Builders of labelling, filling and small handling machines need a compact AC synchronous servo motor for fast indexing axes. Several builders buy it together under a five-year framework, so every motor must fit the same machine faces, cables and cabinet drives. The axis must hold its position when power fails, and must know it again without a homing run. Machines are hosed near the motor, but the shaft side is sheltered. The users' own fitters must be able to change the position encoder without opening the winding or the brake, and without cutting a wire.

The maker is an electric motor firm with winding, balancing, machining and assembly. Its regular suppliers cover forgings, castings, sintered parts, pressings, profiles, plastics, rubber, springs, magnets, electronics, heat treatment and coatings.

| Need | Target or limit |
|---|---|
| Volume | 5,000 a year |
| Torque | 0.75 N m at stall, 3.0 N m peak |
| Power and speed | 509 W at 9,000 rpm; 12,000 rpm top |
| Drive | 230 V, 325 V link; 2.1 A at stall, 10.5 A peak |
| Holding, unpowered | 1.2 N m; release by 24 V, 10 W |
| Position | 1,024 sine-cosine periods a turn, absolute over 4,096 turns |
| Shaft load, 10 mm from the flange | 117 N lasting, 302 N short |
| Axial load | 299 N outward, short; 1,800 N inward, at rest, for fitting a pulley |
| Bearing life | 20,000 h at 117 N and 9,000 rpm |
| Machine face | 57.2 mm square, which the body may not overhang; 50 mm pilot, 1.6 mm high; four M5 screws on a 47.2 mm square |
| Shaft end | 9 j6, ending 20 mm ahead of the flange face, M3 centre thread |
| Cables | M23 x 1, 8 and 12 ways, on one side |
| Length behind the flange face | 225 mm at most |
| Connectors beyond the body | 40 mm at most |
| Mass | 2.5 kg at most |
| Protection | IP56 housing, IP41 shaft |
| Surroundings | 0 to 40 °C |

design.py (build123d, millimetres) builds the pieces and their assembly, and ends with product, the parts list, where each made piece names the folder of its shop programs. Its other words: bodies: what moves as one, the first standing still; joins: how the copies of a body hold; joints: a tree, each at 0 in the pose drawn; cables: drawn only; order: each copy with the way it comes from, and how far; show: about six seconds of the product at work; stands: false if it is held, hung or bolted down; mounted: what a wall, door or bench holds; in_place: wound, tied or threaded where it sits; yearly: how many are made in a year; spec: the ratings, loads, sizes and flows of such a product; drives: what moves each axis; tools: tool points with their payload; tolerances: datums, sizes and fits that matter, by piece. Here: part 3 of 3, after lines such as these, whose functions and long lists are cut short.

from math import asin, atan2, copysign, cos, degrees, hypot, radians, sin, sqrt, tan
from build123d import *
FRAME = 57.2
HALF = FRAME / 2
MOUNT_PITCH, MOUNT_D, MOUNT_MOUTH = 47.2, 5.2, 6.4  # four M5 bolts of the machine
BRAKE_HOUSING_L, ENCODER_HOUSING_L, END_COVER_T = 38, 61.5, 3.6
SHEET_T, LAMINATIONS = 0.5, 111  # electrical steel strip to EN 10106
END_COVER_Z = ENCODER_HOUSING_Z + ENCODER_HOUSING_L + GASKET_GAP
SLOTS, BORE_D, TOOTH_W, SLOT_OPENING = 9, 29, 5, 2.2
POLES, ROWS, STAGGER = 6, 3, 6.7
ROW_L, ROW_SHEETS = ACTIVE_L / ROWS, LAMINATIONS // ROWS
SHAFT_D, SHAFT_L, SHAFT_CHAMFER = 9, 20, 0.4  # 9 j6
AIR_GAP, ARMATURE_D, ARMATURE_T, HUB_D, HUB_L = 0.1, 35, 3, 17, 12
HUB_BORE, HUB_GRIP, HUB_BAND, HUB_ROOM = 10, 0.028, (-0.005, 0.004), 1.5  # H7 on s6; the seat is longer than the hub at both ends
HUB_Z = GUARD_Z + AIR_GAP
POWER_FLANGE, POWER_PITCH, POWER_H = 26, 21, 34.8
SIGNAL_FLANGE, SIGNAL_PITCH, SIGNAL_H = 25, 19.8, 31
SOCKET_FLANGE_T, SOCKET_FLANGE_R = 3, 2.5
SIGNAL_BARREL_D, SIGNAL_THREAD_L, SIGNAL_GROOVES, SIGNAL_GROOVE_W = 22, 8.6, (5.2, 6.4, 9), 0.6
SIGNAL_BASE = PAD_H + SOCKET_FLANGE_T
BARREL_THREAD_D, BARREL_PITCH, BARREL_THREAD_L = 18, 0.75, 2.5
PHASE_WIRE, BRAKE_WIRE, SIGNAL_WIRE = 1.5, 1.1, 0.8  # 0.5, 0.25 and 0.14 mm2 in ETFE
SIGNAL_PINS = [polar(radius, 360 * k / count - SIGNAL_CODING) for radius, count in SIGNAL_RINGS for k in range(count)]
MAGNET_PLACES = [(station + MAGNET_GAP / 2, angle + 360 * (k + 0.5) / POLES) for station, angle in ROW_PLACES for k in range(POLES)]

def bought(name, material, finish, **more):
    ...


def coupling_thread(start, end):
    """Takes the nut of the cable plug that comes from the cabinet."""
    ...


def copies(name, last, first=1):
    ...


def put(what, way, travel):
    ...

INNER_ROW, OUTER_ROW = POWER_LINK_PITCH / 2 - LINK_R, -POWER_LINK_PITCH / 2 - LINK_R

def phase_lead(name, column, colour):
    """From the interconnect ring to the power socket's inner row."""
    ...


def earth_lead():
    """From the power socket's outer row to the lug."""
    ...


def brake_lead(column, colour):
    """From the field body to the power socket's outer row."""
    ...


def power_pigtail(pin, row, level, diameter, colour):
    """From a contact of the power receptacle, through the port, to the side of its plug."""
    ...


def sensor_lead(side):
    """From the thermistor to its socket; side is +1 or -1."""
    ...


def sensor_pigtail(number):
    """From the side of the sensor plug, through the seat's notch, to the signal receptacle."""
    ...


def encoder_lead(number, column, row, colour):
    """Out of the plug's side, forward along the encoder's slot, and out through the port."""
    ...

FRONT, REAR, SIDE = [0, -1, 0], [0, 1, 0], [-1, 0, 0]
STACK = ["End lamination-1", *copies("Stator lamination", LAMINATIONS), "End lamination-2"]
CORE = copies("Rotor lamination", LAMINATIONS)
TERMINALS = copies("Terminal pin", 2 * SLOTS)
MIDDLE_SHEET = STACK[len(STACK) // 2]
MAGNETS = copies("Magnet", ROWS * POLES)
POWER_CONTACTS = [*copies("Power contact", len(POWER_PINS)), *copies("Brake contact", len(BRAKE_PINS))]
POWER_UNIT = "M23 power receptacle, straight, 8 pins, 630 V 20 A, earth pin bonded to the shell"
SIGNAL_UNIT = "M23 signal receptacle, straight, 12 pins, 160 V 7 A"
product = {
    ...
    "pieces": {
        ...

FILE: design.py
        "Brake contact": bought(POWER_UNIT, "brass", "gold", grams=0.3),
        "Signal flange": bought("square mounting flange 25 x 25 for M23 receptacles", "brass", "nickel", grams=8, threads=[
            {"male": False, "d": BARREL_THREAD_D, "pitch": BARREL_PITCH, "from": [0, 0, SOCKET_FLANGE_T], "to": [0, 0, 0]},
        ]),
        "Signal shell": bought(SIGNAL_UNIT, "brass", "nickel", grams=24, threads=[
            {"male": True, "d": BARREL_THREAD_D, "pitch": BARREL_PITCH, "from": [0, 0, 0], "to": [0, 0, -BARREL_THREAD_L]},
            coupling_thread(SIGNAL_H - SIGNAL_BASE - SIGNAL_THREAD_L, SIGNAL_H - SIGNAL_BASE),
        ]),
        "Signal insert": bought(SIGNAL_UNIT, "PBT-GF30 V0", "black plastic", grams=3),
        "Signal contact": bought(SIGNAL_UNIT, "brass", "gold", grams=0.3),
        "O-ring": {"bought": "ORING 20x1.5", "material": "rubber NBR"},
        "Shell O-ring": {"bought": "ORING 18x1", "material": "rubber NBR"},
        "Lock washer": bought("toothed lock washer DIN 6797 A M3", "spring steel", "zinc steel"),
        "Earth lug": bought("earth ring terminal M3, 0.5 mm2, angled", "copper", "tin", grams=0.5),
        "Cover screw": {"bought": "ISO7045 M2.5x6", "finish": "zinc steel"},
        "Arm screw": {"bought": "ISO7045 M2.5x5", "finish": "zinc steel"},
        "Power screw": {"bought": "ISO7045 M2.5x8", "finish": "zinc steel"},
        "Signal screw": {"bought": "ISO7045 M2.5x14", "finish": "zinc steel"},
        "End cover screw": {"bought": "ISO10642 M2.5x10", "finish": "zinc steel"},
        "Brake screw": {"bought": "ISO4762 M3x12"},
        "Earth screw": {"bought": "ISO4762 M3x6"},
        "Encoder screw": {"bought": "ISO4762 M3x30"},
    },
    "bodies": {
        "frame": ["Front shield-1"],
        "rotor": [
            "Shaft-1", *CORE, *copies("Core pin", 2), *MAGNETS, "Magnet band-1", *copies("Balance ring", 2), "Front bearing inner ring-1", "Rear bearing inner ring-1",
            "Shim pack-1", "Circlip-1", "Rear circlip-1", "Brake armature-1", "Encoder shaft-1", "Encoder screw-1",
        ],
    },
    "joins": [
        # the stack is baked under pressure, and two laser seams along its outside join every sheet to both end rings
        *[[a, b, "weld"] for a, b in zip(STACK, STACK[1:])],
        *[[liner, MIDDLE_SHEET, "glue"] for liner in copies("Slot liner", SLOTS)],
        ["Front end frame-1", "Stator lamination-1", "glue"],
        *[[piece, f"Stator lamination-{LAMINATIONS}", "glue"] for piece in ("Rear end frame-1", "Ring cap-1")],
        *[[piece, liner, "glue"] for name in ("Coil", "Slot wedge") for piece, liner in zip(copies(name, SLOTS), copies("Slot liner", SLOTS))],
        *[["Thermistor-1", coil, "glue"] for coil in copies("Coil", 2)],
        *[[pin, "Rear end frame-1", "press"] for pin in TERMINALS],
        *[[pin, f"Coil-{k // 2 + 1}", "solder"] for k, pin in enumerate(TERMINALS)],
        *[[pin, "Interconnect ring-1", "solder"] for pin in TERMINALS],
        *[[a, b, "glue"] for a, b in zip(CORE, CORE[1:])],
        [CORE[LAMINATIONS // 2], "Shaft-1", "press"],
        *[[magnet, CORE[k // POLES * ROW_SHEETS + ROW_SHEETS // 2], "glue"] for k, magnet in enumerate(MAGNETS)],
        ["Magnet band-1", "Magnet-7", "glue"],  # it is cured onto all the magnets
        ["Balance ring-1", CORE[0], "glue"],
        ["Balance ring-2", CORE[-1], "glue"],
        ["Brake armature-1", "Shaft-1", "press"],
        ["Front bearing inner ring-1", "Shaft-1", "press"],
        ["Rear bearing inner ring-1", "Shaft-1", "press"],
        *[[clip, "Shaft-1", "snap"] for clip in ("Circlip-1", "Rear circlip-1")],
        *[[dowel, "Rear shield-1", "press"] for dowel in copies("Dowel", 2)],
        *[[dowel, "Brake housing-1", "press"] for dowel in copies("Dowel", 4, 3)],
        ["Lead grommet-1", "Bearing plate-1", "press"],
        ["Armature guard-1", "Brake field-1", "glue"],
        *[[f"{name} socket-1", "Armature guard-1", "glue"] for name in ("Power", "Sensor")],
        *[[f"{name} plug-1", f"{name} socket-1", "snap"] for name in ("Power", "Sensor")],
        ["Encoder plug-1", "Encoder body-1", "press"],  # its contacts and a friction latch hold it
        *[[screw, "Encoder housing-1", "glue"] for screw in (*copies("Power screw", 4), *copies("Signal screw", 4))],
        ["Encoder screw-1", "Shaft-1", "glue"],
        # the four joints from front shield to brake housing close metal on bare metal; anaerobic sealant fills their tool marks and is not drawn
    ],
    "joints": [{"name": "shaft", "type": "hinge", "on": "frame", "moves": "rotor", "at": [0, 0, HALF], "axis": FRONT}],
    # the link's voltage carries the rated torque to 9000 rpm; from 10000 to the top speed the drive weakens the field, with up to 1.9 A
    "drives": [{"joint": "shaft", "by": ["Coil-1", "Magnet-1"], "rated": 0.75, "peak": 3.0, "speed": 12000 * 6, "brake": True}],
    "tools": [{"on": "Shaft-1", "at": [0, -SHAFT_L / 2, HALF], "payload_kg": 11.9}],  # the rated 117 N across the shaft, as a weight
    # The drive, its fuses, the brake module and the stop circuit stand in the cabinet.
    # A stop slows the shaft, drops the brake and removes torque; loss of power drops the brake at once.
    # Motor: 3 x 230 V from the drive's 325 V link, 2.1 A, 10.5 A peak; power pins 1, 4, 3 through the power plug to U, V, W on the interconnect ring.
    # Earth: power pin 2 to its shell, and through the power plug to the lug on the rear shield's bare face;
    #   from there by bare, screwed faces to plate, housings and stack, by the seams to every sheet, and by its screws to the signal shell.
    # Brake: 24 V 0.42 A from the brake module; power pins A (plus) and B, through the power plug.
    # Encoder: 8 V 130 mA from the drive on signal pins 10 and 11; sine 8 and 4, cosine 9 and 5, RS-485 6 and 7; all through its plug.
    # Thermistor: through the sensor plug to signal pins 1 and 2, and the drive's temperature input.
    "cables": [
        phase_lead("U", -1, "black"), phase_lead("V", 0, "blue"), phase_lead("W", 1, "brown"), earth_lead(),
        brake_lead(0, "red"), brake_lead(1, "blue"),
        power_pigtail("U", OUTER_ROW, 1, PHASE_WIRE, "black"), power_pigtail("V", INNER_ROW, 2, PHASE_WIRE, "blue"),
        power_pigtail("W", INNER_ROW, 1, PHASE_WIRE, "brown"), power_pigtail("earth", OUTER_ROW, 2, PHASE_WIRE, "green-yellow"),
        power_pigtail("A", OUTER_ROW, 0, BRAKE_WIRE, "red"), power_pigtail("B", INNER_ROW, 0, BRAKE_WIRE, "blue"),
        sensor_lead(1), sensor_lead(-1), sensor_pigtail(1), sensor_pigtail(2),
        encoder_lead(4, 1, 1, "brown"), encoder_lead(5, 0, 1, "black"), encoder_lead(6, 0, 0, "grey"), encoder_lead(7, 1, 0, "green"),
        encoder_lead(8, 2, 0, "white"), encoder_lead(9, 3, 0, "pink"), encoder_lead(10, 3, 1, "red"), encoder_lead(11, 2, 1, "blue"),
    ],
    "order": [
        {"group": "stack", "steps": [
            {"put": STACK[:1]},
            *[put(sheet, REAR, 5) for sheet in STACK[1:]],
        ]},
        {"group": "stator", "steps": [
            {"put": ["@stack"]},  # welded, then faced and bored at both ends
            put(copies("Slot liner", SLOTS), REAR, 65),
            put("Front end frame-1", FRONT, 15),
            put("Rear end frame-1", REAR, 15),
            put(TERMINALS, REAR, 10),
            {"put": copies("Coil", SLOTS), "in_place": "wound"},
            put(copies("Slot wedge", SLOTS), REAR, 70),
            put("Thermistor-1", REAR, 25),
            put("Interconnect ring-1", REAR, 15),
            put("Ring cap-1", REAR, 15),
        ]},
        {"group": "core", "steps": [
            {"put": CORE[:1]},
            *[put(sheet, REAR, 5) for sheet in CORE[1:]],
            put(copies("Core pin", 2), REAR, 60),
        ]},
        {"group": "rotor", "steps": [
            {"put": ["Shaft-1"]},
            put("Balance ring-1", REAR, 155),
            put("@core", REAR, 155),
            *[put(magnet, [-cos(radians(a)), 0, sin(radians(a))], 10) for magnet, (_, a) in zip(MAGNETS, MAGNET_PLACES)],
            put("Balance ring-2", REAR, 100),
            {"put": ["Magnet band-1"], "in_place": "wound"},
            put(["Rear bearing inner ring-1", "Rear bearing outer ring-1"], REAR, 90),
            put("Rear circlip-1", REAR, 85),
        ]},
        {"group": "encoder", "steps": [
            {"put": ["Encoder body-1", "Encoder shaft-1"]},
            put("Torque arm-1", FRONT, 15),
            put(copies("Arm screw", 2), FRONT, 20),
        ]},
        {"group": "power receptacle", "steps": [
            {"put": ["Power shell-1"]},
            put("Power insert-1", SIDE, 30),
            put(POWER_CONTACTS, [1, 0, 0], 40),
        ]},
        {"group": "signal insert", "steps": [
            {"put": ["Signal insert-1"]},
            put(copies("Signal contact", len(SIGNAL_PINS)), [1, 0, 0], 40),
        ]},
        {"group": "front shield", "steps": [
            {"put": ["Front shield-1"]},
            put(["Front bearing inner ring-1", "Front bearing outer ring-1"], FRONT, 20),
        ]},
        {"group": "rear shield", "steps": [
            {"put": ["Rear shield-1"]},
            put(copies("Dowel", 2), REAR, 15),
        ]},
        # built on the shaft, so that the force of both presses goes from the shaft into the anvil and passes no bearing
        {"group": "motor", "steps": [
            {"put": ["@rotor"]},  # it stands on the shaft's rear end
            put("@front shield", FRONT, 50),  # pressed on by a sleeve on the inner ring
            put("Shim pack-1", FRONT, 30),
            put("Circlip-1", FRONT, 30),
            put("Bearing cover-1", FRONT, 30),
            put(copies("Cover screw", 3), FRONT, 35),
            put("@stator", REAR, 160),  # from here on the shaft is held by its output end, and a fork keeps the flange from turning
            put("@rear shield", REAR, 100),
            put(copies("Tie screw", 4), FRONT, 110),
            put("Wave spring-1", REAR, 85),
            put("Bearing plate-1", REAR, 85),
            put("Lead grommet-1", REAR, 80),
            put("Earth lug-1", REAR, 80),
            put("Lock washer-1", REAR, 80),
            put("Earth screw-1", REAR, 90),
            put("Brake field-1", REAR, 80),
            put(copies("Brake screw", 3), REAR, 90),
            put("Brake armature-1", REAR, 55),  # the output end stands on the anvil and the housing hangs free; the ram stops on the shaft's rear end
        ]},
        {"put": ["@motor"]},  # it stands on its flange
        put("Armature guard-1", REAR, 60),
        put(["Power socket-1", "Sensor socket-1"], REAR, 35),  # the leads' crimp contacts are clicked in first
        put("Brake housing-1", REAR, 80),
        put(copies("Dowel", 4, 3), REAR, 45),
        put("Gasket-1", REAR, 40),
        put("Encoder housing-1", REAR, 40),
        put("O-ring-1", SIDE, 10),
        put("@power receptacle", SIDE, 10),  # it comes wired to its plug, which goes through the port ahead of it
        put(copies("Power screw", 4), SIDE, 45),
        put("O-ring-2", SIDE, 40),
        put("Connector pad-1", SIDE, 40),
        put("O-ring-3", SIDE, 35),
        put("Signal flange-1", SIDE, 35),
        put(copies("Signal screw", 4), SIDE, 45),
        put("Shell O-ring-1", SIDE, 30),
        put("Signal shell-1", SIDE, 35),
        put("@signal insert", SIDE, 35),  # it comes wired to the sensor and encoder plugs, which go through the shell ahead of it
        put(["Power plug-1", "Sensor plug-1"], REAR, 60),
        put("Encoder seat-1", REAR, 45),
        put(copies("Housing screw", 4), REAR, 120),  # 1.1 N m
        put("@encoder", REAR, 45),
        put("Encoder screw-1", REAR, 50),
        put(copies("Arm screw", 4, 3), REAR, 40),  # last, so that the arm is clamped where the shaft has centred it
        put("Encoder plug-1", REAR, 15),
        put("Gasket-2", REAR, 10),
        put("End cover-1", REAR, 10),
        put(copies("End cover screw", 4), REAR, 15),
    ],
    "show": [
        {"move": {"shaft": 90}, "seconds": 0.8},
        {"move": {"shaft": -90}, "seconds": 1},
        {"move": {"shaft": 1080}, "seconds": 2.5, "steady": True},
        {"move": {"shaft": 0}, "seconds": 1.7},
    ],
    # the fit alone carries the brake's torque
    "tolerances": {"Shaft": {"features": [{"at": [(HUB_BORE + HUB_GRIP) / 2, 0, HUB_Z + HUB_L / 2], "size": list(HUB_BAND)}]}},
    "stands": False,
    "mounted": ["Front shield-1"],
    "spec": {
        "size": [HALF + FRAME / 2 + POWER_H, SHAFT_L + END_COVER_Z + END_COVER_T, FRAME],
        "grams": 2000,
        "volts": 230,
        "watts": 509,
        "ip": 41,  # at the shaft; the housing is IP56
        "mates": [["Front shield-1", f"holes {MOUNT_PITCH}"], ["Power shell-1", "M23x1"], ["Signal shell-1", "M23x1"]],
        "loads": [
            {"on": "Shaft-1", "newtons": 302, "way": [0, 0, -1], "at": [0, -SHAFT_L / 2, HALF]},
            {"on": "Shaft-1", "newtons": 299, "way": FRONT, "at": [0, -SHAFT_L, HALF]},
            {"on": "Shaft-1", "newtons": 1800, "way": REAR, "at": [0, -SHAFT_L, HALF]},  # asked for pressing a pulley on, at rest, and missed: the front bearing should take 490 at most; drawing the pulley on by the centre thread spares it
        ],
    },
}
